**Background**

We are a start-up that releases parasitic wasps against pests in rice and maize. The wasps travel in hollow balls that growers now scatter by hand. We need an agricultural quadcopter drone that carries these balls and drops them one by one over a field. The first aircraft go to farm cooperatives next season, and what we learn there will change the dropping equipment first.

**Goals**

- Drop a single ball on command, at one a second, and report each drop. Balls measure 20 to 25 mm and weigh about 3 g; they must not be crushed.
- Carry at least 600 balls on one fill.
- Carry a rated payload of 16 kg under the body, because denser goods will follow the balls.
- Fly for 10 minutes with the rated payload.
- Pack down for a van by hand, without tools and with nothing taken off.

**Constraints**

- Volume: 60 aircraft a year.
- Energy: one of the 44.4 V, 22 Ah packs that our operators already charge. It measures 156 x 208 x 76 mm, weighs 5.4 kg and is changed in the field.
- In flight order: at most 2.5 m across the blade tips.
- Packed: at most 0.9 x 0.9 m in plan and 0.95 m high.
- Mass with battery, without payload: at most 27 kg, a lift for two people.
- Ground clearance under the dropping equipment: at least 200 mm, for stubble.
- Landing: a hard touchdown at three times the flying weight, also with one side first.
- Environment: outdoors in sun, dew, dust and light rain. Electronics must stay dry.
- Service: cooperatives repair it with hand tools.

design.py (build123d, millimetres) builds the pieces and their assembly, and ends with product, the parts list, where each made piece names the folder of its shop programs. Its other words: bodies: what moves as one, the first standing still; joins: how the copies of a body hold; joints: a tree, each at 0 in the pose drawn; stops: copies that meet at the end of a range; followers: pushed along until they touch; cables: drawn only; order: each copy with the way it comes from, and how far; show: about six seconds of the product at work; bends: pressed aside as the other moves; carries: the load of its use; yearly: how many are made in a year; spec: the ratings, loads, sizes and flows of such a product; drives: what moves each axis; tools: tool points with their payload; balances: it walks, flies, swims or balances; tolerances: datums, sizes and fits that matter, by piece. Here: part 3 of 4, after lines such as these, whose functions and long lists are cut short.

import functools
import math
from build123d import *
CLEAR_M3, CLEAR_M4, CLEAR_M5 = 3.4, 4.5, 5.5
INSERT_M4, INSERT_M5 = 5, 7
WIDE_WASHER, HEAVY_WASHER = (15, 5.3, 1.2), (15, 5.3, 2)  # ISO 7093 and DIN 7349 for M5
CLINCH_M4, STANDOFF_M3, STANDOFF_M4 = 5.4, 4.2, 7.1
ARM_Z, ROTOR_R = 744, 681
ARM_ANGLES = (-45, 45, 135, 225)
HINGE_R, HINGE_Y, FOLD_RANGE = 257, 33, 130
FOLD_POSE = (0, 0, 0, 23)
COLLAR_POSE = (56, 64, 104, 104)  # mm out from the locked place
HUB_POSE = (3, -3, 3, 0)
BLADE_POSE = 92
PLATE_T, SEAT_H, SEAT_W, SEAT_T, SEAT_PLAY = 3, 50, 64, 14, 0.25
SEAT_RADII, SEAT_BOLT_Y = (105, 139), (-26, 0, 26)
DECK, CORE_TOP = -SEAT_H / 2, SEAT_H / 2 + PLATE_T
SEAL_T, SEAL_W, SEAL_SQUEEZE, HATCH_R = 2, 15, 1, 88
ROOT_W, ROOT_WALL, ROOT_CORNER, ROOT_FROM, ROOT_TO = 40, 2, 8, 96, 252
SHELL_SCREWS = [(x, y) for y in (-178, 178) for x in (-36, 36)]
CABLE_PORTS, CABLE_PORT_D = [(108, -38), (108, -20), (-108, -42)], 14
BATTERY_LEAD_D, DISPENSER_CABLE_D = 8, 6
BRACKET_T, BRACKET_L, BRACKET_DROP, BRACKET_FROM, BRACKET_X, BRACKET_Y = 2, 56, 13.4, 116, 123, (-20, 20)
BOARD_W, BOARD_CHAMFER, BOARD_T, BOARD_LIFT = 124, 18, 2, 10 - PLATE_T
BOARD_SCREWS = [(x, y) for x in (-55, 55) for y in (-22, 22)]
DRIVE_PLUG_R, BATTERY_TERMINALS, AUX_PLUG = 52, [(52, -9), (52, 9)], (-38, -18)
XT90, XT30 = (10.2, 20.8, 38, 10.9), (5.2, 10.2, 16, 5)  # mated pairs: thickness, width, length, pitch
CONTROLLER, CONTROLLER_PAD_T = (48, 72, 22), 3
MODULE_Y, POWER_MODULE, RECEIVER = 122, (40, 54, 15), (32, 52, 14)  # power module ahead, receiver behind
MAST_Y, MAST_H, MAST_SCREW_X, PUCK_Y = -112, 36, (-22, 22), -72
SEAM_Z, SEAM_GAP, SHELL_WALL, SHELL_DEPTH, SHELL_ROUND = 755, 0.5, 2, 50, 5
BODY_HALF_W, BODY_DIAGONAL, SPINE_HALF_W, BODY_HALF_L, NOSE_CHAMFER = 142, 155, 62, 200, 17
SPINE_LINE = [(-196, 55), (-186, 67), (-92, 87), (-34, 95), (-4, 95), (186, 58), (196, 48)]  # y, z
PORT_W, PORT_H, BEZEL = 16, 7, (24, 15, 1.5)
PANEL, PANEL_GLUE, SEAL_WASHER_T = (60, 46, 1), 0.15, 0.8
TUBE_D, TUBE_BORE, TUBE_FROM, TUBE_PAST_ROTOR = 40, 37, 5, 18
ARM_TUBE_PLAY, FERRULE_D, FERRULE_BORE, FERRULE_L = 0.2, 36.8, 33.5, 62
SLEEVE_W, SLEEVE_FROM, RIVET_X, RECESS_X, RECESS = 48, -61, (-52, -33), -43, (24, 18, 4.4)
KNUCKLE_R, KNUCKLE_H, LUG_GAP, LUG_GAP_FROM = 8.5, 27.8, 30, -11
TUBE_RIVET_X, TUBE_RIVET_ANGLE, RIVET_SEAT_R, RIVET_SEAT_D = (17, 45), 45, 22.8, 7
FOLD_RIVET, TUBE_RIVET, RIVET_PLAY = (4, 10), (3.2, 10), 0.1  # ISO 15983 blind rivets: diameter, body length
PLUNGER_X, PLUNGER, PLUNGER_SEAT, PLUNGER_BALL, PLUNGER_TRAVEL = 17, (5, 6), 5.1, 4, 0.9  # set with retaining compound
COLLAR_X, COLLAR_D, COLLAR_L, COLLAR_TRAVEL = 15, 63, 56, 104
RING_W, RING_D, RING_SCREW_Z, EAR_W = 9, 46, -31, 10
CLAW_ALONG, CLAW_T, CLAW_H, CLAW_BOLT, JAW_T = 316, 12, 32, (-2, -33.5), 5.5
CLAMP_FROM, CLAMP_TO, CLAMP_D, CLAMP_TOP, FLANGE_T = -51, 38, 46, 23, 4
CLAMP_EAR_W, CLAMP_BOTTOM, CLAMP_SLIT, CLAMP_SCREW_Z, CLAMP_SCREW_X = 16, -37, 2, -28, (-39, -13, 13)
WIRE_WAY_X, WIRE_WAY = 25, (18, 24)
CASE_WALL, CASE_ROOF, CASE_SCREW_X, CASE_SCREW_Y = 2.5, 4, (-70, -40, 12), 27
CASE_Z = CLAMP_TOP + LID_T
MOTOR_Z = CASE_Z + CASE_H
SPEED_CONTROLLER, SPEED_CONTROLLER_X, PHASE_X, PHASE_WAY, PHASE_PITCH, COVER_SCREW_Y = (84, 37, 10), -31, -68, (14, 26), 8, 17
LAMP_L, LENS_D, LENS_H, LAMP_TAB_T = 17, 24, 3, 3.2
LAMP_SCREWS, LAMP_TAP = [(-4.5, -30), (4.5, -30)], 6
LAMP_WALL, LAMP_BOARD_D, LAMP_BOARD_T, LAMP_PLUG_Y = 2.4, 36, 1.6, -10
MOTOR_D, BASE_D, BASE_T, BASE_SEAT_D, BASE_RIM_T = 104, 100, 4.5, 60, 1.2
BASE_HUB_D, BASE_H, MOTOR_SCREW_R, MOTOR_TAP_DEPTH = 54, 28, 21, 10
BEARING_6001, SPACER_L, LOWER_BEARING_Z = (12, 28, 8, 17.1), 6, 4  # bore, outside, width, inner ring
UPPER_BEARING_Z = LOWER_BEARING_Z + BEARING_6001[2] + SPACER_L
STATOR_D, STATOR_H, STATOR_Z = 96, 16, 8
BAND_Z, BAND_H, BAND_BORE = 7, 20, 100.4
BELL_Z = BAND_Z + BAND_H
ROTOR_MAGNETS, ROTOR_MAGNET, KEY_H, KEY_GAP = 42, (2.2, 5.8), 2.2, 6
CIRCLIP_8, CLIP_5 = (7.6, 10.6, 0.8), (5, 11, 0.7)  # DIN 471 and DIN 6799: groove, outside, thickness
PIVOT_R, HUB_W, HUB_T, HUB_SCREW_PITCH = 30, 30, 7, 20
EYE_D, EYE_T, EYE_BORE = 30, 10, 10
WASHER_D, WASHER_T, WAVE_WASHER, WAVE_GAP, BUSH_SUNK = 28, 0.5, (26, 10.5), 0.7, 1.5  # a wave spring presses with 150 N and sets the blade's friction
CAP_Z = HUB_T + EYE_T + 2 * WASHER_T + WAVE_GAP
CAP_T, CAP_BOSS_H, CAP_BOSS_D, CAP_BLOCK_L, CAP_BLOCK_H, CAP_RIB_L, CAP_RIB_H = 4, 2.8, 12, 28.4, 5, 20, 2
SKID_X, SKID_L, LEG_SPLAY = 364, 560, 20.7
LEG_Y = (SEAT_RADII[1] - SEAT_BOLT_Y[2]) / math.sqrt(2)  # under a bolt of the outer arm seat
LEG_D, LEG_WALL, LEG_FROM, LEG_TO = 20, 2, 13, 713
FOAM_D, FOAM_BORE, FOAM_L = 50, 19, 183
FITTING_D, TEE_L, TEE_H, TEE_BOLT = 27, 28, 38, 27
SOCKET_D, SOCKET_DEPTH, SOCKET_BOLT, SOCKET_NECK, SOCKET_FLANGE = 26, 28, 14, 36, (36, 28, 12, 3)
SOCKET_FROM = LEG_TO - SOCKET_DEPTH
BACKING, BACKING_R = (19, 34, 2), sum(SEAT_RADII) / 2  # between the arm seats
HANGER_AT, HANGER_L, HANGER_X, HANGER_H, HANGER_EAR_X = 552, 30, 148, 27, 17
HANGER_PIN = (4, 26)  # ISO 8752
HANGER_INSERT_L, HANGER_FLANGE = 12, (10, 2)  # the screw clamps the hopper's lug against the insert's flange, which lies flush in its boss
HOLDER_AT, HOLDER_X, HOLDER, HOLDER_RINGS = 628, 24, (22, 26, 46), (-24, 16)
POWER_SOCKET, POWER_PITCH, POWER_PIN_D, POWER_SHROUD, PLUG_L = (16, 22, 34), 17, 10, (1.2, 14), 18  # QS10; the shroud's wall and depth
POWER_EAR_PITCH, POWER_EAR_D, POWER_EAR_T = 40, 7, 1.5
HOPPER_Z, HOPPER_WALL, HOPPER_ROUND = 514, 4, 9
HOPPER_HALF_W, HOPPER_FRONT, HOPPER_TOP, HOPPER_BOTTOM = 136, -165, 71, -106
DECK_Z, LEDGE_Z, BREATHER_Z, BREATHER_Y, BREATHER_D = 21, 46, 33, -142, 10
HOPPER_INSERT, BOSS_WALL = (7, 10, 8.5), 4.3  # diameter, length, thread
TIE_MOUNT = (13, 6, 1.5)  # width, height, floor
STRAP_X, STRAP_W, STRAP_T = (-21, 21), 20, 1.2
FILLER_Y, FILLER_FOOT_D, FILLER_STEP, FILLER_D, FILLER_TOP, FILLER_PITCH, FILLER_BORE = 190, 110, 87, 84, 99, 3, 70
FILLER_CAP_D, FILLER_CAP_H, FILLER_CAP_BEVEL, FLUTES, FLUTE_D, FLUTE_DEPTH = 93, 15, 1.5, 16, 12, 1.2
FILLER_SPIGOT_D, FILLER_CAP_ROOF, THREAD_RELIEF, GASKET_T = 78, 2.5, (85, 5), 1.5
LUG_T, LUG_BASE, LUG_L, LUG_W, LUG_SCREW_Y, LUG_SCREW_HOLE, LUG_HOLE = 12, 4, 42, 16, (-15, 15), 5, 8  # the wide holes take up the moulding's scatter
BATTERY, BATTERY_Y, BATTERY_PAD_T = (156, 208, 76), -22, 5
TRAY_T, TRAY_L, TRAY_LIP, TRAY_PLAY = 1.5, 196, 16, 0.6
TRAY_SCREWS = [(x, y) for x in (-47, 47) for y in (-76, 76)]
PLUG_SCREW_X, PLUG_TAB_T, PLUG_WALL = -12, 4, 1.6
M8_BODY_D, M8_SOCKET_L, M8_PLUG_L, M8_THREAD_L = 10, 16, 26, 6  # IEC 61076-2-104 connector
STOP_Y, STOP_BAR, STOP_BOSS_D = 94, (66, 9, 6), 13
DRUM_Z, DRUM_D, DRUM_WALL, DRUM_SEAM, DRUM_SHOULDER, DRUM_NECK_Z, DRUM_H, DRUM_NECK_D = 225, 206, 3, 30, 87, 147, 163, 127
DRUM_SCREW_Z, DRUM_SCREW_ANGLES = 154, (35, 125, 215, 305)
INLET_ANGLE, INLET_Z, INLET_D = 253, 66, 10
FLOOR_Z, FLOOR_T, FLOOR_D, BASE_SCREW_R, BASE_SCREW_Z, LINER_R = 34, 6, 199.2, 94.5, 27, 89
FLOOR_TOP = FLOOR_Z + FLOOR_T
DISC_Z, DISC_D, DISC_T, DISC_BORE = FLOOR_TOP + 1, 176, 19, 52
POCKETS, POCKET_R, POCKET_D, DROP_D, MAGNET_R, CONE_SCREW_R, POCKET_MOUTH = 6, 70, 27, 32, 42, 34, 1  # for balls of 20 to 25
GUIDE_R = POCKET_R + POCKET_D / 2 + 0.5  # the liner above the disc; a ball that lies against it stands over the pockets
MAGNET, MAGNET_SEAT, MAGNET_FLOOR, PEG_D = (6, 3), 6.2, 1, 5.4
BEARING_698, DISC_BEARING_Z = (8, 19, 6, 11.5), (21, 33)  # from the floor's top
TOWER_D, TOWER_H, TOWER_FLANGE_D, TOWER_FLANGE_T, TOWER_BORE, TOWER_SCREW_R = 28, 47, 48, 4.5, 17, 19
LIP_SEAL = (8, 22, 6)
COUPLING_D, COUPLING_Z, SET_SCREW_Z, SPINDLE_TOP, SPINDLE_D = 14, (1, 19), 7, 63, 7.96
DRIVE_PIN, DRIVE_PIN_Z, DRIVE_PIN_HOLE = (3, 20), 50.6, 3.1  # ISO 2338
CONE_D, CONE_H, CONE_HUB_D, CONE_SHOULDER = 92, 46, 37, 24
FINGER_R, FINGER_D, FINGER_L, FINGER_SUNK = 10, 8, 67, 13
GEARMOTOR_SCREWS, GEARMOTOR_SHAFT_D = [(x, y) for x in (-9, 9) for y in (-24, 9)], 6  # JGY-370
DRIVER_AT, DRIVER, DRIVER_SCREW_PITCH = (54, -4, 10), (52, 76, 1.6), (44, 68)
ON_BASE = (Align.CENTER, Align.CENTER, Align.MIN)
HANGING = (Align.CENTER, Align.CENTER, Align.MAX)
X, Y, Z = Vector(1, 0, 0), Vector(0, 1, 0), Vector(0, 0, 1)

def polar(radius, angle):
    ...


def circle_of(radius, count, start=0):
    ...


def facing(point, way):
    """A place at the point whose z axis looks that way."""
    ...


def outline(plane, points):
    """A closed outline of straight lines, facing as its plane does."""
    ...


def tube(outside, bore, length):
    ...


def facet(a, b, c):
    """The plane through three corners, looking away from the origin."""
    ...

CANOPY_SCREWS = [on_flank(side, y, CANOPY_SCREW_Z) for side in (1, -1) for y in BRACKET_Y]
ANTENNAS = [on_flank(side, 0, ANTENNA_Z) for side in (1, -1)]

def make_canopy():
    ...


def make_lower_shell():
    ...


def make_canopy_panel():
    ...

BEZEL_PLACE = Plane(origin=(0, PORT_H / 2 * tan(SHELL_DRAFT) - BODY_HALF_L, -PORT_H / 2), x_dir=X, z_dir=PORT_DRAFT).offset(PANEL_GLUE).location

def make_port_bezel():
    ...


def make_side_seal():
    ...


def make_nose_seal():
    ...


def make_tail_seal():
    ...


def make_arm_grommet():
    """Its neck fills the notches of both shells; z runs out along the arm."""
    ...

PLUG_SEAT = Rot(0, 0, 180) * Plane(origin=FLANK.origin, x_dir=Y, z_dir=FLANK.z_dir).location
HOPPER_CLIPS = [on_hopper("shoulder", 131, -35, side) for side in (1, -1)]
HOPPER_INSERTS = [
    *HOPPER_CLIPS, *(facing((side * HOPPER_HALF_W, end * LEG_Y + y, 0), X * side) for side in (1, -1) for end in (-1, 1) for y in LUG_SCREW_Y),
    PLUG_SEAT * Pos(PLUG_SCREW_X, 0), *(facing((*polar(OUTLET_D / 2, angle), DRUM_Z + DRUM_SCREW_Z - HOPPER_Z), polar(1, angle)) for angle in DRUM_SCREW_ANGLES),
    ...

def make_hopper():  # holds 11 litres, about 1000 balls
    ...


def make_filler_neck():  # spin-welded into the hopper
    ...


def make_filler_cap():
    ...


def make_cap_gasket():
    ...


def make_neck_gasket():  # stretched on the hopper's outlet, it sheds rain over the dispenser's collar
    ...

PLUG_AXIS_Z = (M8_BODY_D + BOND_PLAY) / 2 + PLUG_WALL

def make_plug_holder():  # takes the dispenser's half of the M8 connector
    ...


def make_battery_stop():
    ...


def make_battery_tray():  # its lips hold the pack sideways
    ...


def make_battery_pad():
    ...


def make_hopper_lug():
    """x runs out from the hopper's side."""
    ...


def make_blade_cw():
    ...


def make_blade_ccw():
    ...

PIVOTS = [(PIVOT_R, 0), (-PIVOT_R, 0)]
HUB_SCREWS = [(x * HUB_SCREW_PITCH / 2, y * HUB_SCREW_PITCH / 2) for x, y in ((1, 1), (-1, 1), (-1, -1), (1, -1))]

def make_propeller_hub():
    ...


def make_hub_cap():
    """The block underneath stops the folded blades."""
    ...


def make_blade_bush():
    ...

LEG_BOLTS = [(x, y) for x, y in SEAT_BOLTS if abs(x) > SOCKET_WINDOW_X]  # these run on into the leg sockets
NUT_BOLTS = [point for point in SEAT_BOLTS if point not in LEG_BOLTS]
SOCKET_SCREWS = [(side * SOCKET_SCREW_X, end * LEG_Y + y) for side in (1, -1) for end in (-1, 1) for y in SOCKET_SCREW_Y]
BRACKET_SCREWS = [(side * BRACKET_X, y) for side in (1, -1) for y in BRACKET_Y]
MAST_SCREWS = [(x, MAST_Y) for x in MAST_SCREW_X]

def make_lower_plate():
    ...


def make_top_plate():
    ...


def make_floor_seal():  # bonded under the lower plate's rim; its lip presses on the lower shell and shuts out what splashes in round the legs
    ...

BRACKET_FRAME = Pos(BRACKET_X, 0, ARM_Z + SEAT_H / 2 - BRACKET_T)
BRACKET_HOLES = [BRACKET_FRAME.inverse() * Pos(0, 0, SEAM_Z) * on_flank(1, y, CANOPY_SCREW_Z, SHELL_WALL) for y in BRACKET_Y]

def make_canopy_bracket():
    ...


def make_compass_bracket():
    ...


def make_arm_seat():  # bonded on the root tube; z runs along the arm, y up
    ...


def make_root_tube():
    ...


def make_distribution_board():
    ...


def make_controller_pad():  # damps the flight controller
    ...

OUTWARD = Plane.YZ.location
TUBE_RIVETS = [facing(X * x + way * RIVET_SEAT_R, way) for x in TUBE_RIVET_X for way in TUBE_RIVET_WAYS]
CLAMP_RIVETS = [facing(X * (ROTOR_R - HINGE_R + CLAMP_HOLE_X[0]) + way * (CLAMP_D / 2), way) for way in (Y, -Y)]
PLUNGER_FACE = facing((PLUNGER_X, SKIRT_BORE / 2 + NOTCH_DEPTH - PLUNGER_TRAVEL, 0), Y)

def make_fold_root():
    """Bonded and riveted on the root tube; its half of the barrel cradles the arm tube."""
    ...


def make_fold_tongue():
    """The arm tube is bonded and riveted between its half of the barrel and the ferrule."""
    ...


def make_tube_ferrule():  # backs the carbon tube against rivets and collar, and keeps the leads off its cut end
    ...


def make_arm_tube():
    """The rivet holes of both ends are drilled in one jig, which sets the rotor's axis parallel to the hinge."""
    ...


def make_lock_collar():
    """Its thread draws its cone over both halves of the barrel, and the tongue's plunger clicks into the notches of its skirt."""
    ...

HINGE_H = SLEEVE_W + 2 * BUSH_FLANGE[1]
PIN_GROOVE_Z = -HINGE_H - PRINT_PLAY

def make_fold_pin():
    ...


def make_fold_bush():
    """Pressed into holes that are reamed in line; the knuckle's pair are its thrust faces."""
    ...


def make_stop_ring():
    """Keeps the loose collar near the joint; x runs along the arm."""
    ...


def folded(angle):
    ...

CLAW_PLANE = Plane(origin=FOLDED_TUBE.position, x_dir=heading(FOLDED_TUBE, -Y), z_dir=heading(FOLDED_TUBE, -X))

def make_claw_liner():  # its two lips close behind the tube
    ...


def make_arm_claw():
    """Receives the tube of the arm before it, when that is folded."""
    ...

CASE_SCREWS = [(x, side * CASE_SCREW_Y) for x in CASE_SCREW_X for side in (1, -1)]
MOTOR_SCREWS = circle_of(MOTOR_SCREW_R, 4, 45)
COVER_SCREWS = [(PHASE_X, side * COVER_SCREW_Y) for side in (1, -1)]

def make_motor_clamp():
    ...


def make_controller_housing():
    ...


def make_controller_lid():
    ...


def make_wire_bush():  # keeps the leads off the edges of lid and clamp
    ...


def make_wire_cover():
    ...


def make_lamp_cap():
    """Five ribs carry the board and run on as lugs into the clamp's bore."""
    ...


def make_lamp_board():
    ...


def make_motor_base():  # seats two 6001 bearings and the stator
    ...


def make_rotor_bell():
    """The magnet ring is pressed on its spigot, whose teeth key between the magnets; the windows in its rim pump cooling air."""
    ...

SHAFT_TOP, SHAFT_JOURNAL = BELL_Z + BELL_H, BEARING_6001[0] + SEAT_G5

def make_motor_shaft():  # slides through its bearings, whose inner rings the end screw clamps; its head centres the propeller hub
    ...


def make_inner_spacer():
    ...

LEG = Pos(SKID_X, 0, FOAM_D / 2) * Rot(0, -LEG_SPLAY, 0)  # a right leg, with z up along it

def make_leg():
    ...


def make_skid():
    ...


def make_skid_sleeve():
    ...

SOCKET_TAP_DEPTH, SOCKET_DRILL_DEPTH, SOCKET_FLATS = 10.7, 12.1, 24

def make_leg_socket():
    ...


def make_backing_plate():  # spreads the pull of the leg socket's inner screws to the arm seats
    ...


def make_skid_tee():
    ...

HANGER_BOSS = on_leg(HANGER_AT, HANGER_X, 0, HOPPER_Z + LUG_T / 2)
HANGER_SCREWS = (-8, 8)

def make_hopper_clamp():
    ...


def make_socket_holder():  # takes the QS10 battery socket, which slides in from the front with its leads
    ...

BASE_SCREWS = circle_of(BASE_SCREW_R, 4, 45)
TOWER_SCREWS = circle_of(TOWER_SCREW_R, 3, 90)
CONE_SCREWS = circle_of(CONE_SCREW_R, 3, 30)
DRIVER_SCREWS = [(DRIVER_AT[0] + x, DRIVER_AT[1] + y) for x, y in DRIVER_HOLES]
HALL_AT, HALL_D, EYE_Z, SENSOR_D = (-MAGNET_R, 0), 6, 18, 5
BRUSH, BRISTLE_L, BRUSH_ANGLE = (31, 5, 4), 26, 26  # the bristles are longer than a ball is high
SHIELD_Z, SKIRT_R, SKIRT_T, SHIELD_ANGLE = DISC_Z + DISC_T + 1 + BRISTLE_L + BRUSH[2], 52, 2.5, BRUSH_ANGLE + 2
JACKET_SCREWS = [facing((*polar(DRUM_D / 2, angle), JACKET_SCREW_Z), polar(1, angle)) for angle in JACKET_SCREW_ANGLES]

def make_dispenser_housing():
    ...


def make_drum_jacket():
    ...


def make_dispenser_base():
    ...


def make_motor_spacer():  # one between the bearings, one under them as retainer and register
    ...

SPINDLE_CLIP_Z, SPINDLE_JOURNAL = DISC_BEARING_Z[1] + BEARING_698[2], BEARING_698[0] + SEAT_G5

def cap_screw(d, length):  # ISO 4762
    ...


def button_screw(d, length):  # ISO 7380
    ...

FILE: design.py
def tapping_screw(d, length):
    with BuildPart() as piece:
        revolve(outline(Plane.XZ, [(0, -length), (0.3, -length), (d / 2, 0.8 * d - length), (d / 2, 0), (0.95 * d, 0), (0.95 * d, 0.48 * d), (0.62 * d, 0.83 * d), (0, 0.83 * d)]), Axis.Z)
        with Locations((0, 0, 0.4 * d)), PolarLocations(0, 2, angular_range=180):
            Box(d, 0.7, d, align=ON_BASE, mode=Mode.SUBTRACT)
    return piece.part


def lock_nut(d):  # ISO 10511
    flats = {3: 5.5, 4: 7}[d]
    with BuildPart() as nut:
        with BuildSketch():
            RegularPolygon(flats / 2, 6, major_radius=False)
        extrude(amount=0.8 * d)
        Cylinder(0.45 * flats, d + 1, align=ON_BASE)
        Hole(d / 2)
    return nut.part


def insert(d, length):
    with BuildPart() as piece:
        Cylinder((d + 1) / 2, length, align=HANGING)
        Hole(d / 2)
    return piece.part


def make_hanger_insert():
    with BuildPart() as piece:
        Cylinder(INSERT_M5 / 2, HANGER_INSERT_L, align=HANGING)
        Cylinder(HANGER_FLANGE[0] / 2, HANGER_FLANGE[1], align=HANGING)
        Hole(5 / 2)
    return piece.part


def make_hopper_insert():
    d, length, thread_length = HOPPER_INSERT
    with BuildPart() as piece:
        Cylinder(d / 2, length, align=HANGING)
        Cylinder(4 / 2, thread_length, align=HANGING, mode=Mode.SUBTRACT)
    return piece.part


def dowel(d, length):  # ISO 2338
    with BuildPart() as pin:
        Cylinder(d / 2, length, align=ON_BASE)
        chamfer(pin.edges().filter_by(GeomType.CIRCLE), 0.1 * d)
    return pin.part


def spring_pin(d, length):  # ISO 8752, as fitted; free, it is 0.5 larger
    with BuildPart() as pin:
        add(dowel(d + 0.04, length))
        Hole(0.3 * d)
        Box(d, 0.6, length, align=(Align.MIN, Align.CENTER, Align.MIN), mode=Mode.SUBTRACT)
    return pin.part


def e_clip(groove, outside, thickness):  # DIN 6799
    with BuildPart() as clip:
        with BuildSketch():
            Circle(outside / 2)
            Circle(groove / 2, mode=Mode.SUBTRACT)
            Rectangle(outside, 0.82 * groove, align=(Align.MIN, Align.CENTER), mode=Mode.SUBTRACT)
        extrude(amount=thickness)
    return clip.part


def circlip(groove, outside, thickness):  # DIN 471
    with BuildPart() as clip:
        with BuildSketch():
            Circle(outside / 2)
            with Locations((outside / 2 - 0.4, 0)), GridLocations(0, 4.4, 1, 2):
                Circle(1.6)
                Circle(0.6, mode=Mode.SUBTRACT)
            Circle(groove / 2, mode=Mode.SUBTRACT)
            Rectangle(outside, 1.4, align=(Align.MIN, Align.CENTER), mode=Mode.SUBTRACT)
        extrude(amount=thickness)
    return clip.part


def blind_rivet(d, grip):  # ISO 15983, as set
    head = [(d / 2, 0), (d, 0), (0.85 * d, 0.15 * d), (0.5 * d, 0.27 * d), (0.25 * d, 0.3 * d), (0.25 * d, -d / 2), (0, -d / 2)]
    with BuildPart() as rivet:
        revolve(outline(Plane.XZ, [*head, (0, -grip - 0.7 * d), (0.45 * d, -grip - 0.7 * d), (0.7 * d, -grip - 0.3 * d), (0.7 * d, -grip - 0.15), (d / 2, -grip - 0.05)]), Axis.Z)
    return rivet.part


def inner_ring(bore, outside, width, ring):
    return tube(ring, bore, width)


def outer_ring(bore, outside, width, ring):
    return tube(outside, ring + 0.1, width)


def make_clinch_nut():
    with BuildPart() as nut:
        Cylinder(7.9 / 2, 2, align=ON_BASE)
        Cylinder(CLINCH_M4 / 2, 0.9, align=HANGING)
        Hole(4 / 2)
    return nut.part


def make_shell_screw():  # flat knurled thumb screw M4 x 10
    with BuildPart() as piece:
        Cylinder(7, 4, align=ON_BASE)
        with PolarLocations(7.4, 18):
            Cylinder(0.8, 4, align=ON_BASE, mode=Mode.SUBTRACT)
        Cylinder(4, 6, align=ON_BASE)
        Cylinder(4 / 2, 10, align=HANGING)
    return piece.part


def cable_grommet(seat, thickness, bore):
    with BuildPart() as grommet:
        Cylinder(seat / 2, thickness, align=ON_BASE)
        with Locations((0, 0, -1.5), (0, 0, thickness)):
            Cylinder(seat / 2 + 1, 1.5, align=ON_BASE)
        Hole(bore / 2)
    return grommet.part


# ---------------------------------------------------------------- Bought units

def make_motor_stator():  # 36 wound teeth
    with BuildPart() as stator:
        with BuildSketch():
            Circle(STATOR_D / 2)
            Circle(BASE_HUB_D / 2, mode=Mode.SUBTRACT)
            with PolarLocations(STATOR_D / 2, 36):
                Rectangle(5, 2, mode=Mode.SUBTRACT)
        extrude(amount=STATOR_H)
        with BuildSketch(Plane.XY.offset(-2.5)):
            with PolarLocations(39.5, 36, 5):
                Rectangle(11, 5.4)
        extrude(amount=STATOR_H + 5)
    return stator.part


def make_motor_rotor():  # steel ring with 42 magnets
    with BuildPart() as rotor:
        add(tube(MOTOR_D, BAND_BORE, BAND_H))
        with BuildSketch(Plane.XY.offset(STATOR_Z - BAND_Z)):
            with PolarLocations(STATOR_D / 2 + 1.5, ROTOR_MAGNETS):
                Rectangle(*ROTOR_MAGNET)
        extrude(amount=STATOR_H)
    return rotor.part


def module(width, length, height, ports=0):
    """A cased electronic unit with a row of sockets in each end."""
    with BuildPart() as case:
        with BuildSketch():
            RectangleRounded(width, length, 3)
        extrude(amount=height)
        chamfer(case.edges().group_by(Axis.Z)[-1], 1)
        if ports:
            with Locations((0, 0, height / 2)), GridLocations(10, length, ports, 2):
                Box(8, 2, 5, mode=Mode.SUBTRACT)
    return case.part


def make_speed_controller():  # the phase leads' ring lugs are screwed to its three terminals, through the housing's roof
    with BuildPart() as controller:
        add(module(*SPEED_CONTROLLER))
        with Locations((PHASE_X - SPEED_CONTROLLER_X, 0, SPEED_CONTROLLER[2])), GridLocations(0, PHASE_PITCH, 1, 3):
            Cylinder(3, 2, align=ON_BASE)
    return controller.part


def make_satellite_receiver():
    with BuildPart() as puck:
        Cylinder(31, 14, align=ON_BASE)
        fillet(puck.edges().sort_by(Axis.Z)[-1], 5)
    return puck.part


def make_service_port():
    """Status lamp and USB socket; it stands on the lower plate and looks along -y."""
    top = SEAM_Z - ARM_Z - DECK
    with BuildPart() as port:
        Box(26, 14, top + 4, align=ON_BASE)
        with Locations((0, -11, top - PORT_H / 2)):
            Box(PORT_W - 1, 14, PORT_H - 1)
        with BuildSketch(Plane.XZ.offset(18)):
            with Locations((0, top - PORT_H / 2)):
                SlotOverall(9, 3.2)
        extrude(amount=-7, mode=Mode.SUBTRACT)
    return port.part


def xt_plug(thickness, width, height, pitch):  # a keyed socket with its plug
    with BuildPart() as plug:
        with BuildSketch() as plan:
            Rectangle(thickness, width)
            chamfer(plan.vertices().group_by(Axis.Y)[0], 0.3 * thickness)
        extrude(amount=height)
        with Locations((0, 0, height - 1)), GridLocations(0, pitch, 1, 2):
            Cylinder(0.3 * pitch, 1, align=ON_BASE, mode=Mode.SUBTRACT)
    return plug.part


def make_antenna():
    with BuildPart() as antenna:
        Cylinder(6 / 2, 8, align=HANGING)
        Cylinder(5, 9, align=ON_BASE)
        with Locations((0, 0, 9)):
            Sphere(5.5)
        with Locations(Pos(0, 0, 9) * Rot(0, 42, 0)):
            Cone(4.5, 3.5, 132, align=ON_BASE)
        fillet(antenna.edges().filter_by(GeomType.CIRCLE).sort_by(Axis.Z)[-1], 2.5)
    return antenna.part


def thin_nut(d, flats, height):  # ISO 4035
    with BuildPart() as nut:
        with BuildSketch():
            RegularPolygon(flats / 2, 6, major_radius=False)
            Circle(d / 2, mode=Mode.SUBTRACT)
        extrude(amount=height)
    return nut.part


def make_battery_socket():  # its pins stand inside a shroud
    wall, depth = POWER_SHROUD
    with BuildPart() as socket:
        with BuildSketch():
            SlotCenterToCenter(POWER_EAR_PITCH, POWER_EAR_D, rotation=90)
        extrude(amount=POWER_EAR_T)
        with BuildSketch(Plane.XY.offset(POWER_EAR_T)):
            RectangleRounded(POWER_SOCKET[0], POWER_SOCKET[2], 5)
        extrude(amount=-POWER_SOCKET[1])
        with BuildSketch(Plane.XY.offset(POWER_EAR_T)):
            RectangleRounded(POWER_SOCKET[0] - 2 * wall, POWER_SOCKET[2] - 2 * wall, 5 - wall)
        extrude(amount=-depth, mode=Mode.SUBTRACT)
        with Locations((0, 0, POWER_EAR_T - depth)), GridLocations(0, POWER_PITCH, 1, 2):
            Cylinder(POWER_PIN_D / 2, depth - 2, align=ON_BASE)
        with GridLocations(0, POWER_EAR_PITCH, 1, 2):
            Hole(CLEAR_M3 / 2)
    return socket.part


def make_battery_plug():  # the live contacts are sleeves, sunk in its nose
    wall, depth = POWER_SHROUD
    with BuildPart() as plug:
        with BuildSketch():
            RectangleRounded(POWER_SOCKET[0], POWER_SOCKET[2], 5)
        extrude(amount=PLUG_L)
        with BuildSketch():
            RectangleRounded(POWER_SOCKET[0] - 2 * wall - 0.2, POWER_SOCKET[2] - 2 * wall - 0.2, 5 - wall)
        extrude(amount=0.5 - depth)
        with GridLocations(0, POWER_PITCH, 1, 2):
            Cylinder(POWER_PIN_D / 2, depth, align=HANGING, mode=Mode.SUBTRACT)
    return plug.part


def make_dispenser_socket():
    with BuildPart() as socket:
        Cylinder(M8_BODY_D / 2, M8_SOCKET_L, align=ON_BASE)
        Cylinder(8 / 2, M8_THREAD_L, align=HANGING)
    return socket.part


def make_dispenser_plug():  # its knurled nut screws on the socket
    with BuildPart() as plug:
        Cylinder(M8_BODY_D / 2, M8_PLUG_L, align=HANGING)
        chamfer(plug.edges().sort_by(Axis.Z)[0], 1.5)
        Cylinder(8 / 2, M8_THREAD_L + 1, align=HANGING, mode=Mode.SUBTRACT)
    return plug.part


def make_plunger():
    with BuildPart() as body:
        Cylinder(PLUNGER[0] / 2, PLUNGER[1], align=HANGING)
        with Locations((0, 0, -0.3)):
            Cylinder(PLUNGER_BALL / 2 + 0.03, PLUNGER_BALL - 0.3, align=HANGING, mode=Mode.SUBTRACT)
        Cylinder(math.sqrt((PLUNGER_TRAVEL + 0.3) * (PLUNGER_BALL - PLUNGER_TRAVEL - 0.3)), 1, align=HANGING, mode=Mode.SUBTRACT)
    return body.part


def make_plunger_ball():
    with BuildPart() as ball:
        Sphere(PLUNGER_BALL / 2)
    return ball.part


def make_hopper_clip():
    width, height, floor = TIE_MOUNT
    with BuildPart() as clip:
        with BuildSketch():
            RectangleRounded(width, width, 2.5)
        extrude(amount=height, taper=10)
        with Locations((0, 0, height - 1.5)):
            Box(width, 4.5, 1.4, mode=Mode.SUBTRACT)
        with Locations((0, 0, height)):
            CounterBoreHole(CLEAR_M4 / 2, 4, height - floor)
    return clip.part


def make_battery():
    with BuildPart() as pack:
        Box(*BATTERY, align=ON_BASE)
        fillet(pack.edges(), 6)
    return pack.part


def make_battery_strap():  # round pack and tray
    half = [(TRAY_L / 2, 0), (BATTERY[1] / 2, 8), (BATTERY[1] / 2, TRAY_T + BATTERY_PAD_T + BATTERY[2])]
    with BuildSketch() as inside:
        Polygon(*half, *((-y, z) for y, z in half[::-1]), align=None)
        fillet(inside.vertices().group_by(Axis.Y)[-1], 6)
    with BuildPart() as strap:
        with BuildSketch(Plane.YZ):
            offset(inside.sketch, STRAP_T, mode=Mode.ADD)
            add(inside.sketch, mode=Mode.SUBTRACT)
        extrude(amount=STRAP_W / 2, both=True)
    return strap.part


def make_cable_tie():
    """Round the leg and two runs of cable."""
    with BuildPart() as tie:
        with BuildSketch():
            for grow, mode in ((1, Mode.ADD), (0, Mode.SUBTRACT)):
                Circle(LEG_D / 2 + grow, mode=mode)
                with Locations((0, 10)):
                    RectangleRounded(15 + 2 * grow, 14 + 2 * grow, 3 + grow, mode=mode)
            with Locations((LEG_D / 2 + 2.4, 0)):
                Rectangle(4, 5)
        extrude(amount=4)
    return tie.part


def make_gearmotor():  # hangs from its mounting face
    with BuildPart() as motor:
        with BuildSketch():
            with Locations((0, -8)):
                RectangleRounded(32, 46, 3)
        extrude(amount=-25)
        with Locations(facing((0, -31, -13), -Y)):
            Cylinder(12.2, 31, align=ON_BASE)
        with Locations(*GEARMOTOR_SCREWS):
            Cylinder(3 / 2, 7, align=HANGING, mode=Mode.SUBTRACT)
        Cylinder(GEARMOTOR_SHAFT_D / 2 + 0.02, 18, align=HANGING, mode=Mode.SUBTRACT)
    return motor.part


def make_gearmotor_shaft():
    with BuildPart() as shaft:
        Cylinder(GEARMOTOR_SHAFT_D / 2 - 0.01, 36)
        with Locations((2.5, 0, 5)):
            Box(2, 6, 14, align=(Align.MIN, Align.CENTER, Align.MIN), mode=Mode.SUBTRACT)
    return shaft.part


def barrel_sensor(d, length):
    with BuildPart() as sensor:
        Cylinder(d / 2, length, align=ON_BASE)
        Cylinder(d / 2 + 1.5, 4, align=HANGING)
    return sensor.part


def make_brush():  # sweeps spare balls off the pocket
    with BuildPart() as brush:
        Box(*BRUSH, align=HANGING)
        with GridLocations(4, 0, 8, 1):
            Box(3, 2.5, BRUSH[2] + BRISTLE_L, align=HANGING)
    return brush.part


def make_breather():
    with BuildPart() as breather:
        Cylinder(BREATHER_D / 2, HOPPER_WALL + 1, align=HANGING)
        Cylinder(9, 2, align=ON_BASE)
        Cylinder(7.5, 10, align=ON_BASE)
        with Locations((-2, 0)):
            Cylinder(5, 22, align=ON_BASE)
        fillet(breather.edges().sort_by(Axis.Z)[-1], 2)
    return breather.part


def make_index_magnet():
    with BuildPart() as magnet:
        Cylinder(MAGNET[0] / 2, MAGNET[1], align=ON_BASE)
    return magnet.part


# ---------------------------------------------------------------- Places of all copies

ARMS = range(4)
FLIP = Rot(180, 0, 0)
CORE, SEAM, HOPPER, DRUM = (Pos(0, 0, z) for z in (ARM_Z, SEAM_Z, HOPPER_Z, DRUM_Z))
ROOTS = [CORE * Rot(0, 0, angle) for angle in ARM_ANGLES]

HINGES = [root * Pos(HINGE_R, 0) for root in ROOTS]
TONGUES = [hinge * folded(angle) for hinge, angle in zip(HINGES, FOLD_POSE)]
RINGS = [tongue * Pos(COLLAR_X + COLLAR_TRAVEL + COLLAR_L + RING_W / 2, 0) for tongue in TONGUES]
DRIVES = [tongue * Pos(ROTOR_R - HINGE_R, 0) for tongue in TONGUES]
MOTORS = [drive * Pos(0, 0, MOTOR_Z) for drive in DRIVES]
ROTORS = [motor * Rot(0, 0, 90 + angle) for motor, angle in zip(MOTORS, HUB_POSE)]
HUBS = [rotor * Pos(0, 0, SHAFT_TOP) for rotor in ROTORS]
BLADE_PLACES = [Rot(0, 0, turn) * Pos(PIVOT_R, 0, HUB_T + WASHER_T + EYE_T / 2) * Rot(0, 0, way * BLADE_POSE) for turn, way in ((0, 1), (180, -1))]
SIDES = [Rot(0, 0, turn) * LEG for turn in (0, 180)]
LEGS = [side * Pos(0, end * LEG_Y) for side in SIDES for end in (-1, 1)]
HANGERS = [leg * Pos(0, 0, HANGER_AT) for leg in LEGS]
LUGS = [HOPPER * Rot(0, 0, turn) * Pos(HOPPER_HALF_W, end * LEG_Y) for turn in (0, 180) for end in (-1, 1)]
HOLDER_FRAME = LEGS[0] * Pos(0, 0, HOLDER_AT)
POWER_FACE = HOLDER_FRAME * Pos(HOLDER_X, -HOLDER[1] / 2) * Rot(90, 0, 0)
TRAY = HOPPER * Pos(0, BATTERY_Y, DECK_Z)
FLOOR = DRUM * Pos(0, 0, FLOOR_TOP)
DISC = DRUM * Pos(0, 0, DISC_Z)
BOARD = CORE * Pos(0, 0, DECK + BOARD_LIFT)
MAST = CORE * Pos(0, MAST_Y, CORE_TOP) * Rot(0, 0, 90)
PANEL_PLANE = facet(*((x, y, z) for x, (y, z) in ((0, SPINE_LINE[2]), (0, SPINE_LINE[3]), (1, SPINE_LINE[2]))))
PANEL_AT = (0, (SPINE_LINE[2][0] + SPINE_LINE[3][0]) / 2, (SPINE_LINE[2][1] + SPINE_LINE[3][1]) / 2)
BRACKETS = [Rot(0, 0, turn) * BRACKET_FRAME for turn in (0, 180)]
LAMPS = [drive * Pos(CLAMP_TO, 0) * OUTWARD for drive in DRIVES]
TIE_STATIONS = (486, 610)
HOPPER_PLUG = HOPPER * PLUG_SEAT * Plane(origin=(0, M8_SOCKET_L / 2, PLUG_AXIS_Z), x_dir=Z, z_dir=-Y).location


def on(frames, *places):
    return [frame * place for frame in frames for place in places or [Location()]]


def at_height(points, z, turn=Location()):
    return [Pos(x, y, z) * turn for x, y in points]


def across(points, way, half):
    """Places for heads or nuts on the face that lies half a width toward way."""
    return [facing(Vector(point) + way * half, way) for point in points]


def band_fasteners(way):
    return (on(RINGS, *across([(0, 0, RING_SCREW_Z)], way, EAR_W / 2)) + on(HANGERS, *across([(HANGER_EAR_X, 0, z) for z in HANGER_SCREWS], way, EAR_W / 2))
            + on([HOLDER_FRAME], *across([(-HANGER_EAR_X, 0, z) for z in HOLDER_RINGS], way, EAR_W / 2)))


def gear_fasteners(sign):
    ends = [Y * sign * end for _ in SIDES for end in (-1, 1)]
    return ([leg * across([(0, 0, SOCKET_FROM + SOCKET_BOLT)], way, SOCKET_FLATS / 2)[0] for leg, way in zip(LEGS, ends)]
            + [leg * across([(0, 0, TEE_BOLT)], way, TEE_L / 2)[0] for leg, way in zip(LEGS, ends)] + on(LEGS, *across([(0, 0, 0)], X * sign, TEE_L / 2)))


PLACES = {
    "Lower plate": [CORE * Pos(0, 0, -CORE_TOP)],
    "Top plate": [CORE * Pos(0, 0, SEAT_H / 2)],
    "Clinch nut": on([CORE], *at_height(NUT_BOLTS, -CORE_TOP, FLIP)),
    "Shell standoff": on([CORE], *at_height(SHELL_SCREWS, DECK, FLIP)),
    "Board standoff": on([CORE], *at_height(BOARD_SCREWS, -CORE_TOP)),
    "Cable grommet": on([CORE], *at_height(CABLE_PORTS[2:], -CORE_TOP)),
    "Lead grommet": on([CORE], *at_height(CABLE_PORTS[:2], -CORE_TOP)),
    "Core bolt, thread lock": on([CORE], *at_height(NUT_BOLTS, CORE_TOP)),
    "Leg bolt, thread lock": on([CORE], *at_height(LEG_BOLTS, CORE_TOP)),
    "Arm seat": on(ROOTS, *(Pos(x, 0) * OUTWARD for x in SEAT_RADII)),
    "Root tube": on(ROOTS, Pos(ROOT_FROM, 0)),
    "Arm grommet": on(ROOTS, Pos(BODY_DIAGONAL, 0) * OUTWARD),
    "Lower shell": [SEAM],
    "Shell screw": on([SEAM], *at_height(SHELL_SCREWS, -SHELL_DEPTH, FLIP)),
    "Canopy": [SEAM],
    "Canopy panel": [SEAM * Plane(origin=PANEL_AT, x_dir=X, z_dir=PANEL_PLANE.z_dir).offset(PANEL_GLUE).location],
    "Floor seal": [CORE * Pos(0, 0, -CORE_TOP - SEAL_T)],
    "Side seal": on([SEAM], Location(), Rot(0, 0, 180)),
    "Nose seal": [SEAM],
    "Tail seal": [SEAM],
    "Port bezel": [SEAM * BEZEL_PLACE],
    "Canopy bracket": BRACKETS,
    "Bracket nut": on(BRACKETS, *(Pos(0, y) * FLIP for y in BRACKET_Y), *(place * Pos(0, 0, -BRACKET_T) * FLIP for place in BRACKET_HOLES)) + on([CORE], *at_height(MAST_SCREWS, SEAT_H / 2, FLIP)),
    "Canopy washer": on([SEAM], *CANOPY_SCREWS),
    "Canopy screw": on(on([SEAM], *CANOPY_SCREWS), Pos(0, 0, SEAL_WASHER_T)),
    "Compass bracket": [MAST],
    "Bracket screw, thread lock": on([CORE], *at_height(BRACKET_SCREWS, CORE_TOP), *at_height(MAST_SCREWS, CORE_TOP + BRACKET_T)),
    "Satellite receiver": [CORE * Pos(0, PUCK_Y, CORE_TOP + MAST_H)],
    "Distribution board": [BOARD],
    "Board screw, thread lock": on([BOARD], *at_height(BOARD_SCREWS, BOARD_T)),
    "Drive plug": [BOARD * Rot(0, 0, angle) * Plane(origin=(DRIVE_PLUG_R - 2.5, 0, BOARD_T + XT90[0] / 2), x_dir=Z, z_dir=X).location for angle in ARM_ANGLES],
    "Supply plug": [BOARD * Pos(*AUX_PLUG, BOARD_T)],
    "Controller pad": [BOARD * Pos(0, 0, BOARD_T)],
    "Flight controller": [BOARD * Pos(0, 0, BOARD_T + CONTROLLER_PAD_T)],
    "Power module": [CORE * Pos(0, -MODULE_Y, DECK)],
    "Radio receiver": [CORE * Pos(0, MODULE_Y, DECK)],
    "Service port": [CORE * Pos(0, 19 - BODY_HALF_L, DECK)],
    "Antenna washer": on([SEAM], *ANTENNAS),
    "Antenna": [SEAM * place * Pos(0, 0, SEAL_WASHER_T) * Rot(0, 0, -side * 19) for place, side in zip(ANTENNAS, (1, -1))],
    "Antenna nut": [SEAM * place * Pos(0, 0, -SHELL_WALL) * FLIP for place in ANTENNAS],

    "Fold root": HINGES,
    "Fold rivet": on(HINGES, *(place for way in (Y, -Y) for place in across([(x, 0, 0) for x in RIVET_X], way, SLEEVE_W / 2))),
    "Arm claw": on(HINGES, Pos(*CLAW_BOLT)),
    "Claw liner": on(HINGES, Pos(*CLAW_BOLT) * CLAW_PLANE.offset(-CLAW_T / 2).location),
    "Claw bolt": on(HINGES, Pos(*CLAW_BOLT, SLEEVE_W / 2)),
    "Claw nut": on(HINGES, Pos(*CLAW_BOLT, -SLEEVE_W / 2) * FLIP),
    "Fold pin": on(HINGES, Pos(0, HINGE_Y, HINGE_H / 2)),
    "Fold pin clip": on(HINGES, Pos(0, HINGE_Y, HINGE_H / 2 + PIN_GROOVE_Z - CLIP_5[2]) * Rot(0, 0, -90)),
    "Fold tongue": TONGUES,
    "Fold bush": [place for pair in zip(TONGUES, HINGES) for frame, height in zip(pair, (KNUCKLE_H, SLEEVE_W)) for place in on([frame], Pos(0, HINGE_Y, height / 2), Pos(0, HINGE_Y, -height / 2) * FLIP)],
    "Arm tube": TONGUES,
    "Tube ferrule": TONGUES,
    "Tube rivet": on(TONGUES, *TUBE_RIVETS),
    "Clamp rivet": on(TONGUES, *CLAMP_RIVETS),
    "Plunger": on(TONGUES, PLUNGER_FACE),
    "Plunger ball": on(TONGUES, PLUNGER_FACE * Pos(0, 0, PLUNGER_TRAVEL - PLUNGER_BALL / 2)),
    "Lock collar": [tongue * Pos(COLLAR_X + out, 0) * OUTWARD for tongue, out in zip(TONGUES, COLLAR_POSE)],
    "Stop ring": RINGS,
    "Band screw": band_fasteners(-Y),
    "Band nut": band_fasteners(Y),

    "Motor clamp": DRIVES,
    "Clamp screw, thread lock": on(DRIVES, *across([(x, 0, CLAMP_SCREW_Z) for x in CLAMP_SCREW_X], Y, CLAMP_EAR_W / 2)),
    "Controller lid": on(DRIVES, Pos(0, 0, CLAMP_TOP)),
    "Speed controller": on(DRIVES, Pos(SPEED_CONTROLLER_X, 0, CASE_Z)),
    "Controller housing": on(DRIVES, Pos(0, 0, CASE_Z)),
    "Housing screw, thread lock": on(DRIVES, *at_height(CASE_SCREWS[2:], CLAMP_TOP - FLANGE_T, FLIP)),
    "Lid screw, thread lock": on(DRIVES, *at_height(CASE_SCREWS[:2], CLAMP_TOP, FLIP)),
    "Wire cover": on(MOTORS, Pos(PHASE_X, 0)),
    "Cover screw, thread lock": on(MOTORS, *at_height(COVER_SCREWS, 4)),
    "Wire bush": on(DRIVES, Pos(WIRE_WAY_X, 0, CASE_Z)),
    "Lamp cap": LAMPS,
    "Lamp screw, nylon patch": on(LAMPS, *at_height(LAMP_SCREWS, LAMP_TAB_T)),
    "Lamp board": on(DRIVES, Pos(CLAMP_TO - LAMP_BOARD_T, 0) * OUTWARD),
    "Motor base": MOTORS,
    "Motor screw, thread lock": on(MOTORS, *at_height(MOTOR_SCREWS, -CASE_ROOF, FLIP)),
    "Motor stator": on(MOTORS, Pos(0, 0, STATOR_Z)),
    "Motor spacer": on(MOTORS, Pos(0, 0, UPPER_BEARING_Z - SPACER_L), Pos(0, 0, LOWER_BEARING_Z - SPACER_L)),
    "Motor bearing outer ring": on(MOTORS, Pos(0, 0, UPPER_BEARING_Z), Pos(0, 0, LOWER_BEARING_Z)),
    "Motor bearing inner ring": on(MOTORS, Pos(0, 0, UPPER_BEARING_Z), Pos(0, 0, LOWER_BEARING_Z)),
    "Motor shaft": ROTORS,
    "Inner spacer": on(ROTORS, Pos(0, 0, UPPER_BEARING_Z - SPACER_L)),
    "Shaft washer": on(ROTORS, Pos(0, 0, LOWER_BEARING_Z) * FLIP),
    "Shaft screw, thread lock": on(ROTORS, Pos(0, 0, LOWER_BEARING_Z - WIDE_WASHER[2]) * FLIP),
    "Motor rotor": on(ROTORS, Pos(0, 0, BAND_Z)),
    "Rotor bell": on(ROTORS, Pos(0, 0, BELL_Z)),
    "Propeller hub": HUBS,
    "Hub screw, thread lock": on(HUBS, *at_height(HUB_SCREWS, HUB_T)),
    "Blade bush": on(HUBS, *at_height(PIVOTS, HUB_T - BUSH_SUNK)),
    "Blade washer": on(HUBS, *at_height(PIVOTS, HUB_T), *at_height(PIVOTS, CAP_Z - WAVE_GAP - WASHER_T)),
    "Wave washer": on(HUBS, *at_height(PIVOTS, CAP_Z - WAVE_GAP)),
    "Blade CW": on(HUBS[0::2], *BLADE_PLACES),
    "Blade CCW": on(HUBS[1::2], *BLADE_PLACES),
    "Hub cap": on(HUBS, Pos(0, 0, CAP_Z)),
    "Pivot screw, thread lock": on(HUBS, *at_height(PIVOTS, CAP_Z + CAP_T + CAP_BOSS_H)),

    "Leg socket": on(LEGS, Pos(0, 0, SOCKET_FROM)),
    "Backing plate": [CORE * Rot(0, 0, turn) * place for turn in (0, 180) for place in (Pos(0, 0, DECK + BACKING[2]) * FLIP, Pos(0, 0, DECK))],
    "Socket screw, thread lock": on([CORE], *at_height(SOCKET_SCREWS, DECK + BACKING[2])),
    "Leg": on(LEGS, Pos(0, 0, LEG_FROM)),
    "Skid tee": LEGS,
    "Skid": on(SIDES, Pos(0, SKID_L / 2) * Rot(90, 0, 0)),
    "Skid sleeve": on(SIDES, *(facing((0, end * (SKID_L / 2 - FOAM_L), 0), Y * end) for end in (-1, 1))),
    "Socket bolt": gear_fasteners(1)[:4],
    "Gear bolt": gear_fasteners(1)[4:],
    "Gear nut": gear_fasteners(-1),
    "Hopper clamp": HANGERS,
    "Hanger pin": on(HANGERS, facing((0, HANGER_PIN[1] / 2, 0), -Y)),
    "Hanger insert": on(HANGERS, HANGER_BOSS * FLIP),
    "Hanger washer": on(HANGERS, HANGER_BOSS * Pos(0, 0, -LUG_T) * FLIP),
    "Hanger screw, thread lock": on(HANGERS, HANGER_BOSS * Pos(0, 0, -LUG_T - HEAVY_WASHER[2]) * FLIP),
    "Socket holder": [HOLDER_FRAME],
    "Battery socket": [POWER_FACE],
    "Ear screw": on([POWER_FACE], *(Pos(0, end * POWER_EAR_PITCH / 2, POWER_EAR_T) for end in (1, -1))),
    "Battery plug": [POWER_FACE * Pos(0, 0, POWER_EAR_T)],
    "Cable tie": [LEGS[3] * Pos(0, 0, station) * Rot(0, 0, 180) for station in TIE_STATIONS],

    "Hopper": [HOPPER],
    "Hopper insert": on([HOPPER], *HOPPER_INSERTS),
    "Hopper clip": on([HOPPER], *HOPPER_CLIPS),
    "Clip screw, thread lock": on(on([HOPPER], *HOPPER_CLIPS), Pos(0, 0, TIE_MOUNT[2])),
    "Hopper lug": LUGS,
    "Lug screw, thread lock": on(LUGS, *across([(0, y, 0) for y in LUG_SCREW_Y], X, LUG_BASE)),
    "Plug holder": [HOPPER * PLUG_SEAT],
    "Dispenser socket": [HOPPER_PLUG],
    "Dispenser plug": [HOPPER_PLUG],
    "Holder screw, thread lock": [HOPPER * PLUG_SEAT * Pos(PLUG_SCREW_X, 0, PLUG_TAB_T)],
    "Breather": [HOPPER * Pos(0, BREATHER_Y, BREATHER_Z)],
    "Filler neck": [HOPPER * Pos(0, FILLER_Y, FILLER_STEP)],
    "Cap gasket": [HOPPER * Pos(0, FILLER_Y, FILLER_TOP)],
    "Filler cap": [HOPPER * Pos(0, FILLER_Y, FILLER_TOP + 0.8 * GASKET_T + FILLER_CAP_ROOF - FILLER_CAP_H)],
    "Battery stop": [HOPPER * Pos(0, STOP_Y, LEDGE_Z)],
    "Battery tray": [TRAY],
    "Deck screw, thread lock": on([TRAY], *at_height(TRAY_SCREWS, TRAY_T)) + [HOPPER * Pos(0, STOP_Y, LEDGE_Z + STOP_BAR[2] - 2)],
    "Battery pad": [TRAY * Pos(0, 0, TRAY_T)],
    "Battery": [TRAY * Pos(0, 0, TRAY_T + BATTERY_PAD_T)],
    "Battery strap": [TRAY * Pos(x, 0) for x in STRAP_X],

    "Dispenser housing": [DRUM],
    "Drum jacket": [DRUM],
    "Jacket screw": on([DRUM], *JACKET_SCREWS),
    "Neck gasket": [DRUM * Pos(0, 0, DRUM_H - 0.2)],
    "Neck screw, thread lock": [DRUM * facing((*polar(DRUM_NECK_D / 2, angle), DRUM_SCREW_Z), polar(1, angle)) for angle in DRUM_SCREW_ANGLES],
    "Inlet grommet": [DRUM * facing((*polar(DRUM_D / 2 - DRUM_WALL, INLET_ANGLE), INLET_Z), polar(1, INLET_ANGLE))],
    "Dispenser base": [DRUM],
    "Dispenser insert": on([FLOOR], *at_height(BASE_SCREWS, 0, FLIP)) + on([DISC], *at_height(CONE_SCREWS, DISC_T, FLIP)),
    "Drum screw, thread lock": on([DRUM], *at_height(BASE_SCREWS, BASE_SCREW_Z, FLIP)),
    "Disc screw, thread lock": on([DISC], *at_height(CONE_SCREWS, DISC_T - 9, FLIP)),
    "Dispenser floor": [DRUM * Pos(0, 0, FLOOR_Z)],
    "Brush": [DRUM * Rot(0, 0, 90 + side * BRUSH_ANGLE) * Pos((SKIRT_R + GUIDE_R) / 2, 0, SHIELD_Z) for side in (1, -1)],
    "Gearmotor": [DRUM * Pos(0, 0, FLOOR_Z)],
    "Gearmotor shaft": [DRUM * Pos(0, 0, FLOOR_Z)],
    "Gearmotor screw, thread lock": on([FLOOR], *at_height(GEARMOTOR_SCREWS, 0)),
    "Disc shaft": [FLOOR],
    "Set screw, thread lock": [FLOOR * facing((2.5 + 5, 0, SET_SCREW_Z), X)],
    "Drive pin": [FLOOR * facing((-DRIVE_PIN[1] / 2, 0, DRIVE_PIN_Z), X)],
    "Floor insert": on([FLOOR], *at_height(TOWER_SCREWS, 0)),
    "Bearing tower": [FLOOR],
    "Tower screw, thread lock": on([FLOOR], *at_height(TOWER_SCREWS, TOWER_FLANGE_T)),
    "Disc bearing outer ring": [FLOOR * Pos(0, 0, z) for z in DISC_BEARING_Z],
    "Disc bearing inner ring": [FLOOR * Pos(0, 0, z) for z in DISC_BEARING_Z],
    "Tower spacer": [FLOOR * Pos(0, 0, DISC_BEARING_Z[0] + BEARING_698[2])],
    "Disc shaft clip": [FLOOR * Pos(0, 0, SPINDLE_CLIP_Z)],
    "Lip seal": [FLOOR * Pos(0, 0, TOWER_H - LIP_SEAL[2])],
    "Metering disc": [DISC],
    "Index magnet": on([DISC], *at_height(circle_of(MAGNET_R, POCKETS), MAGNET_FLOOR)),
    "Agitator cone": [DISC * Pos(0, 0, DISC_T)],
    "Stirring finger": [DISC * Pos(0, FINGER_R, DISC_T + CONE_H - FINGER_SUNK)],
    "Cone screw, thread lock": [DISC * Pos(0, 0, DISC_T + CONE_H)],
    "Hall sensor": [DRUM * Pos(*HALL_AT, FLOOR_Z)],
    "Drop sensor": [DRUM * facing((side * (DROP_D / 2 + 9), POCKET_R, EYE_Z), X * -side) for side in (1, -1)],
    "Dispenser board": [DRUM * Pos(*DRIVER_AT)],
    "Driver screw": on([DRUM], *at_height(DRIVER_SCREWS, DRIVER_AT[2] + DRIVER[2])),
}


def placed(piece, name):
    return [place * piece for place in PLACES[name]]


if __name__ == "__main__":
    assembly = Compound(children=[
        *placed(make_lower_plate(), "Lower plate"),  # Lower plate
        *placed(make_top_plate(), "Top plate"),  # Top plate
        *placed(make_clinch_nut(), "Clinch nut"),  # Clinch nut
        *placed(tube(STANDOFF_M4, 4, 12), "Shell standoff"),  # Shell standoff
        *placed(tube(STANDOFF_M3, 3, 10), "Board standoff"),  # Board standoff
        *placed(cable_grommet(CABLE_PORT_D, PLATE_T, DISPENSER_CABLE_D), "Cable grommet"),  # Cable grommet
        *placed(cable_grommet(CABLE_PORT_D, PLATE_T, BATTERY_LEAD_D), "Lead grommet"),  # Lead grommet
        *placed(cap_screw(4, 60), "Core bolt, thread lock"),  # Core bolt, thread lock
        *placed(cap_screw(4, 65), "Leg bolt, thread lock"),  # Leg bolt, thread lock
        *placed(make_arm_seat(), "Arm seat"),  # Arm seat
        *placed(make_root_tube(), "Root tube"),  # Root tube
        *placed(make_arm_grommet(), "Arm grommet"),  # Arm grommet
        *placed(make_lower_shell(), "Lower shell"),  # Lower shell
        *placed(make_shell_screw(), "Shell screw"),  # Shell screw
        *placed(make_canopy(), "Canopy"),  # Canopy
        *placed(make_canopy_panel(), "Canopy panel"),  # Canopy panel
        *placed(make_floor_seal(), "Floor seal"),  # Floor seal
        *placed(make_side_seal(), "Side seal"),  # Side seal
        *placed(make_nose_seal(), "Nose seal"),  # Nose seal
        *placed(make_tail_seal(), "Tail seal"),  # Tail seal
        *placed(make_port_bezel(), "Port bezel"),  # Port bezel
        *placed(make_canopy_bracket(), "Canopy bracket"),  # Canopy bracket
        *placed(make_clinch_nut(), "Bracket nut"),  # Bracket nut
        *placed(tube(9, 4.1, SEAL_WASHER_T), "Canopy washer"),  # Canopy washer
        *placed(button_screw(4, 8), "Canopy screw"),  # Canopy screw
        *placed(make_compass_bracket(), "Compass bracket"),  # Compass bracket
        *placed(button_screw(4, 8), "Bracket screw, thread lock"),  # Bracket screw, thread lock
        *placed(make_satellite_receiver(), "Satellite receiver"),  # Satellite receiver
        *placed(make_distribution_board(), "Distribution board"),  # Distribution board
        *placed(button_screw(3, 8), "Board screw, thread lock"),  # Board screw, thread lock
        *placed(xt_plug(*XT90), "Drive plug"),  # Drive plug
        *placed(xt_plug(*XT30), "Supply plug"),  # Supply plug
        *placed(make_controller_pad(), "Controller pad"),  # Controller pad
        *placed(module(*CONTROLLER, ports=4), "Flight controller"),  # Flight controller
        *placed(module(*POWER_MODULE, ports=3), "Power module"),  # Power module
        *placed(module(*RECEIVER, ports=3), "Radio receiver"),  # Radio receiver
        *placed(make_service_port(), "Service port"),  # Service port
        *placed(tube(12, 6.1, SEAL_WASHER_T), "Antenna washer"),  # Antenna washer
        *placed(make_antenna(), "Antenna"),  # Antenna
        *placed(thin_nut(6, 10, 3.2), "Antenna nut"),  # Antenna nut
        *placed(make_fold_root(), "Fold root"),  # Fold root
        *placed(blind_rivet(FOLD_RIVET[0], (SLEEVE_W - ROOT_W) / 2 + ROOT_WALL), "Fold rivet"),  # Fold rivet
        *placed(make_arm_claw(), "Arm claw"),  # Arm claw
        *placed(make_claw_liner(), "Claw liner"),  # Claw liner
        *placed(cap_screw(4, 55), "Claw bolt"),  # Claw bolt
        *placed(lock_nut(4), "Claw nut"),  # Claw nut
        *placed(make_fold_pin(), "Fold pin"),  # Fold pin
        *placed(e_clip(*CLIP_5), "Fold pin clip"),  # Fold pin clip
        *placed(make_fold_tongue(), "Fold tongue"),  # Fold tongue
        *placed(make_fold_bush(), "Fold bush"),  # Fold bush
        *placed(make_arm_tube(), "Arm tube"),  # Arm tube
        *placed(make_tube_ferrule(), "Tube ferrule"),  # Tube ferrule
        *placed(blind_rivet(TUBE_RIVET[0], RIVET_SEAT_R - FERRULE_BORE / 2), "Tube rivet"),  # Tube rivet
        *placed(blind_rivet(TUBE_RIVET[0], (CLAMP_D - TUBE_BORE) / 2), "Clamp rivet"),  # Clamp rivet
        *placed(make_plunger(), "Plunger"),  # Plunger
        *placed(make_plunger_ball(), "Plunger ball"),  # Plunger ball
        *placed(make_lock_collar(), "Lock collar"),  # Lock collar
        *placed(make_stop_ring(), "Stop ring"),  # Stop ring
        *placed(cap_screw(3, 16), "Band screw"),  # Band screw
        *placed(lock_nut(3), "Band nut"),  # Band nut
        *placed(make_motor_clamp(), "Motor clamp"),  # Motor clamp
        *placed(cap_screw(4, 16), "Clamp screw, thread lock"),  # Clamp screw, thread lock
        *placed(make_controller_lid(), "Controller lid"),  # Controller lid
        *placed(make_speed_controller(), "Speed controller"),  # Speed controller
        *placed(make_controller_housing(), "Controller housing"),  # Controller housing
        *placed(cap_screw(4, 12), "Housing screw, thread lock"),  # Housing screw, thread lock
        *placed(button_screw(4, 8), "Lid screw, thread lock"),  # Lid screw, thread lock
        *placed(make_wire_cover(), "Wire cover"),  # Wire cover
        *placed(button_screw(3, 8), "Cover screw, thread lock"),  # Cover screw, thread lock
        *placed(make_wire_bush(), "Wire bush"),  # Wire bush
        *placed(make_lamp_cap(), "Lamp cap"),  # Lamp cap
        *placed(button_screw(3, 8), "Lamp screw, nylon patch"),  # Lamp screw, nylon patch
        *placed(make_lamp_board(), "Lamp board"),  # Lamp board
        *placed(make_motor_base(), "Motor base"),  # Motor base
        *placed(cap_screw(4, 12), "Motor screw, thread lock"),  # Motor screw, thread lock
        *placed(make_motor_stator(), "Motor stator"),  # Motor stator
        *placed(make_motor_spacer(), "Motor spacer"),  # Motor spacer
        *placed(outer_ring(*BEARING_6001), "Motor bearing outer ring"),  # Motor bearing outer ring
        *placed(inner_ring(*BEARING_6001), "Motor bearing inner ring"),  # Motor bearing inner ring
        *placed(make_motor_shaft(), "Motor shaft"),  # Motor shaft
        *placed(make_inner_spacer(), "Inner spacer"),  # Inner spacer
        *placed(tube(*WIDE_WASHER), "Shaft washer"),  # Shaft washer
        *placed(button_screw(5, 12), "Shaft screw, thread lock"),  # Shaft screw, thread lock
        *placed(make_motor_rotor(), "Motor rotor"),  # Motor rotor
        *placed(make_rotor_bell(), "Rotor bell"),  # Rotor bell
        *placed(make_propeller_hub(), "Propeller hub"),  # Propeller hub
        *placed(cap_screw(4, 16), "Hub screw, thread lock"),  # Hub screw, thread lock
        *placed(make_blade_bush(), "Blade bush"),  # Blade bush
        *placed(tube(WASHER_D, EYE_BORE + 0.2, WASHER_T), "Blade washer"),  # Blade washer
        *placed(tube(*WAVE_WASHER, WAVE_GAP), "Wave washer"),  # Wave washer
        *placed(make_blade_cw(), "Blade CW"),  # Blade CW
        *placed(make_blade_ccw(), "Blade CCW"),  # Blade CCW
        *placed(make_hub_cap(), "Hub cap"),  # Hub cap
        *placed(button_screw(5, 25), "Pivot screw, thread lock"),  # Pivot screw, thread lock
        *placed(make_leg_socket(), "Leg socket"),  # Leg socket
        *placed(make_backing_plate(), "Backing plate"),  # Backing plate
        *placed(button_screw(4, 14), "Socket screw, thread lock"),  # Socket screw, thread lock
        *placed(make_leg(), "Leg"),  # Leg
        *placed(make_skid_tee(), "Skid tee"),  # Skid tee
        *placed(make_skid(), "Skid"),  # Skid

        *placed(make_skid_sleeve(), "Skid sleeve"),  # Skid sleeve
        *placed(button_screw(4, 30), "Socket bolt"),  # Socket bolt
        *placed(button_screw(4, 35), "Gear bolt"),  # Gear bolt
        *placed(lock_nut(4), "Gear nut"),  # Gear nut
        *placed(make_hopper_clamp(), "Hopper clamp"),  # Hopper clamp
        *placed(spring_pin(*HANGER_PIN), "Hanger pin"),  # Hanger pin
        *placed(make_hanger_insert(), "Hanger insert"),  # Hanger insert
        *placed(tube(*HEAVY_WASHER), "Hanger washer"),  # Hanger washer
        *placed(button_screw(5, 25), "Hanger screw, thread lock"),  # Hanger screw, thread lock
        *placed(make_socket_holder(), "Socket holder"),  # Socket holder
        *placed(make_battery_socket(), "Battery socket"),  # Battery socket
        *placed(tapping_screw(2.9, 9.5), "Ear screw"),  # Ear screw
        *placed(make_battery_plug(), "Battery plug"),  # Battery plug
        *placed(make_cable_tie(), "Cable tie"),  # Cable tie
        *placed(make_hopper(), "Hopper"),  # Hopper
        *placed(make_hopper_insert(), "Hopper insert"),  # Hopper insert
        *placed(make_hopper_clip(), "Hopper clip"),  # Hopper clip
        *placed(button_screw(4, 8), "Clip screw, thread lock"),  # Clip screw, thread lock
        *placed(make_hopper_lug(), "Hopper lug"),  # Hopper lug
        *placed(button_screw(4, 10), "Lug screw, thread lock"),  # Lug screw, thread lock
        *placed(make_plug_holder(), "Plug holder"),  # Plug holder
        *placed(make_dispenser_socket(), "Dispenser socket"),  # Dispenser socket
        *placed(make_dispenser_plug(), "Dispenser plug"),  # Dispenser plug
        *placed(button_screw(4, 10), "Holder screw, thread lock"),  # Holder screw, thread lock
        *placed(make_breather(), "Breather"),  # Breather
        *placed(make_filler_neck(), "Filler neck"),  # Filler neck
        *placed(make_cap_gasket(), "Cap gasket"),  # Cap gasket
        *placed(make_filler_cap(), "Filler cap"),  # Filler cap
        *placed(make_battery_stop(), "Battery stop"),  # Battery stop
        *placed(make_battery_tray(), "Battery tray"),  # Battery tray
        *placed(button_screw(4, 8), "Deck screw, thread lock"),  # Deck screw, thread lock
        *placed(make_battery_pad(), "Battery pad"),  # Battery pad
        *placed(make_battery(), "Battery"),  # Battery
        *placed(make_battery_strap(), "Battery strap"),  # Battery strap
        *placed(make_dispenser_housing(), "Dispenser housing"),  # Dispenser housing
        *placed(make_drum_jacket(), "Drum jacket"),  # Drum jacket
        *placed(tapping_screw(2.9, 9.5), "Jacket screw"),  # Jacket screw
        *placed(make_neck_gasket(), "Neck gasket"),  # Neck gasket
        *placed(button_screw(4, 12), "Neck screw, thread lock"),  # Neck screw, thread lock
        *placed(cable_grommet(INLET_D, DRUM_WALL, 5), "Inlet grommet"),  # Inlet grommet
        *placed(make_dispenser_base(), "Dispenser base"),  # Dispenser base
        *placed(insert(4, 8), "Dispenser insert"),  # Dispenser insert
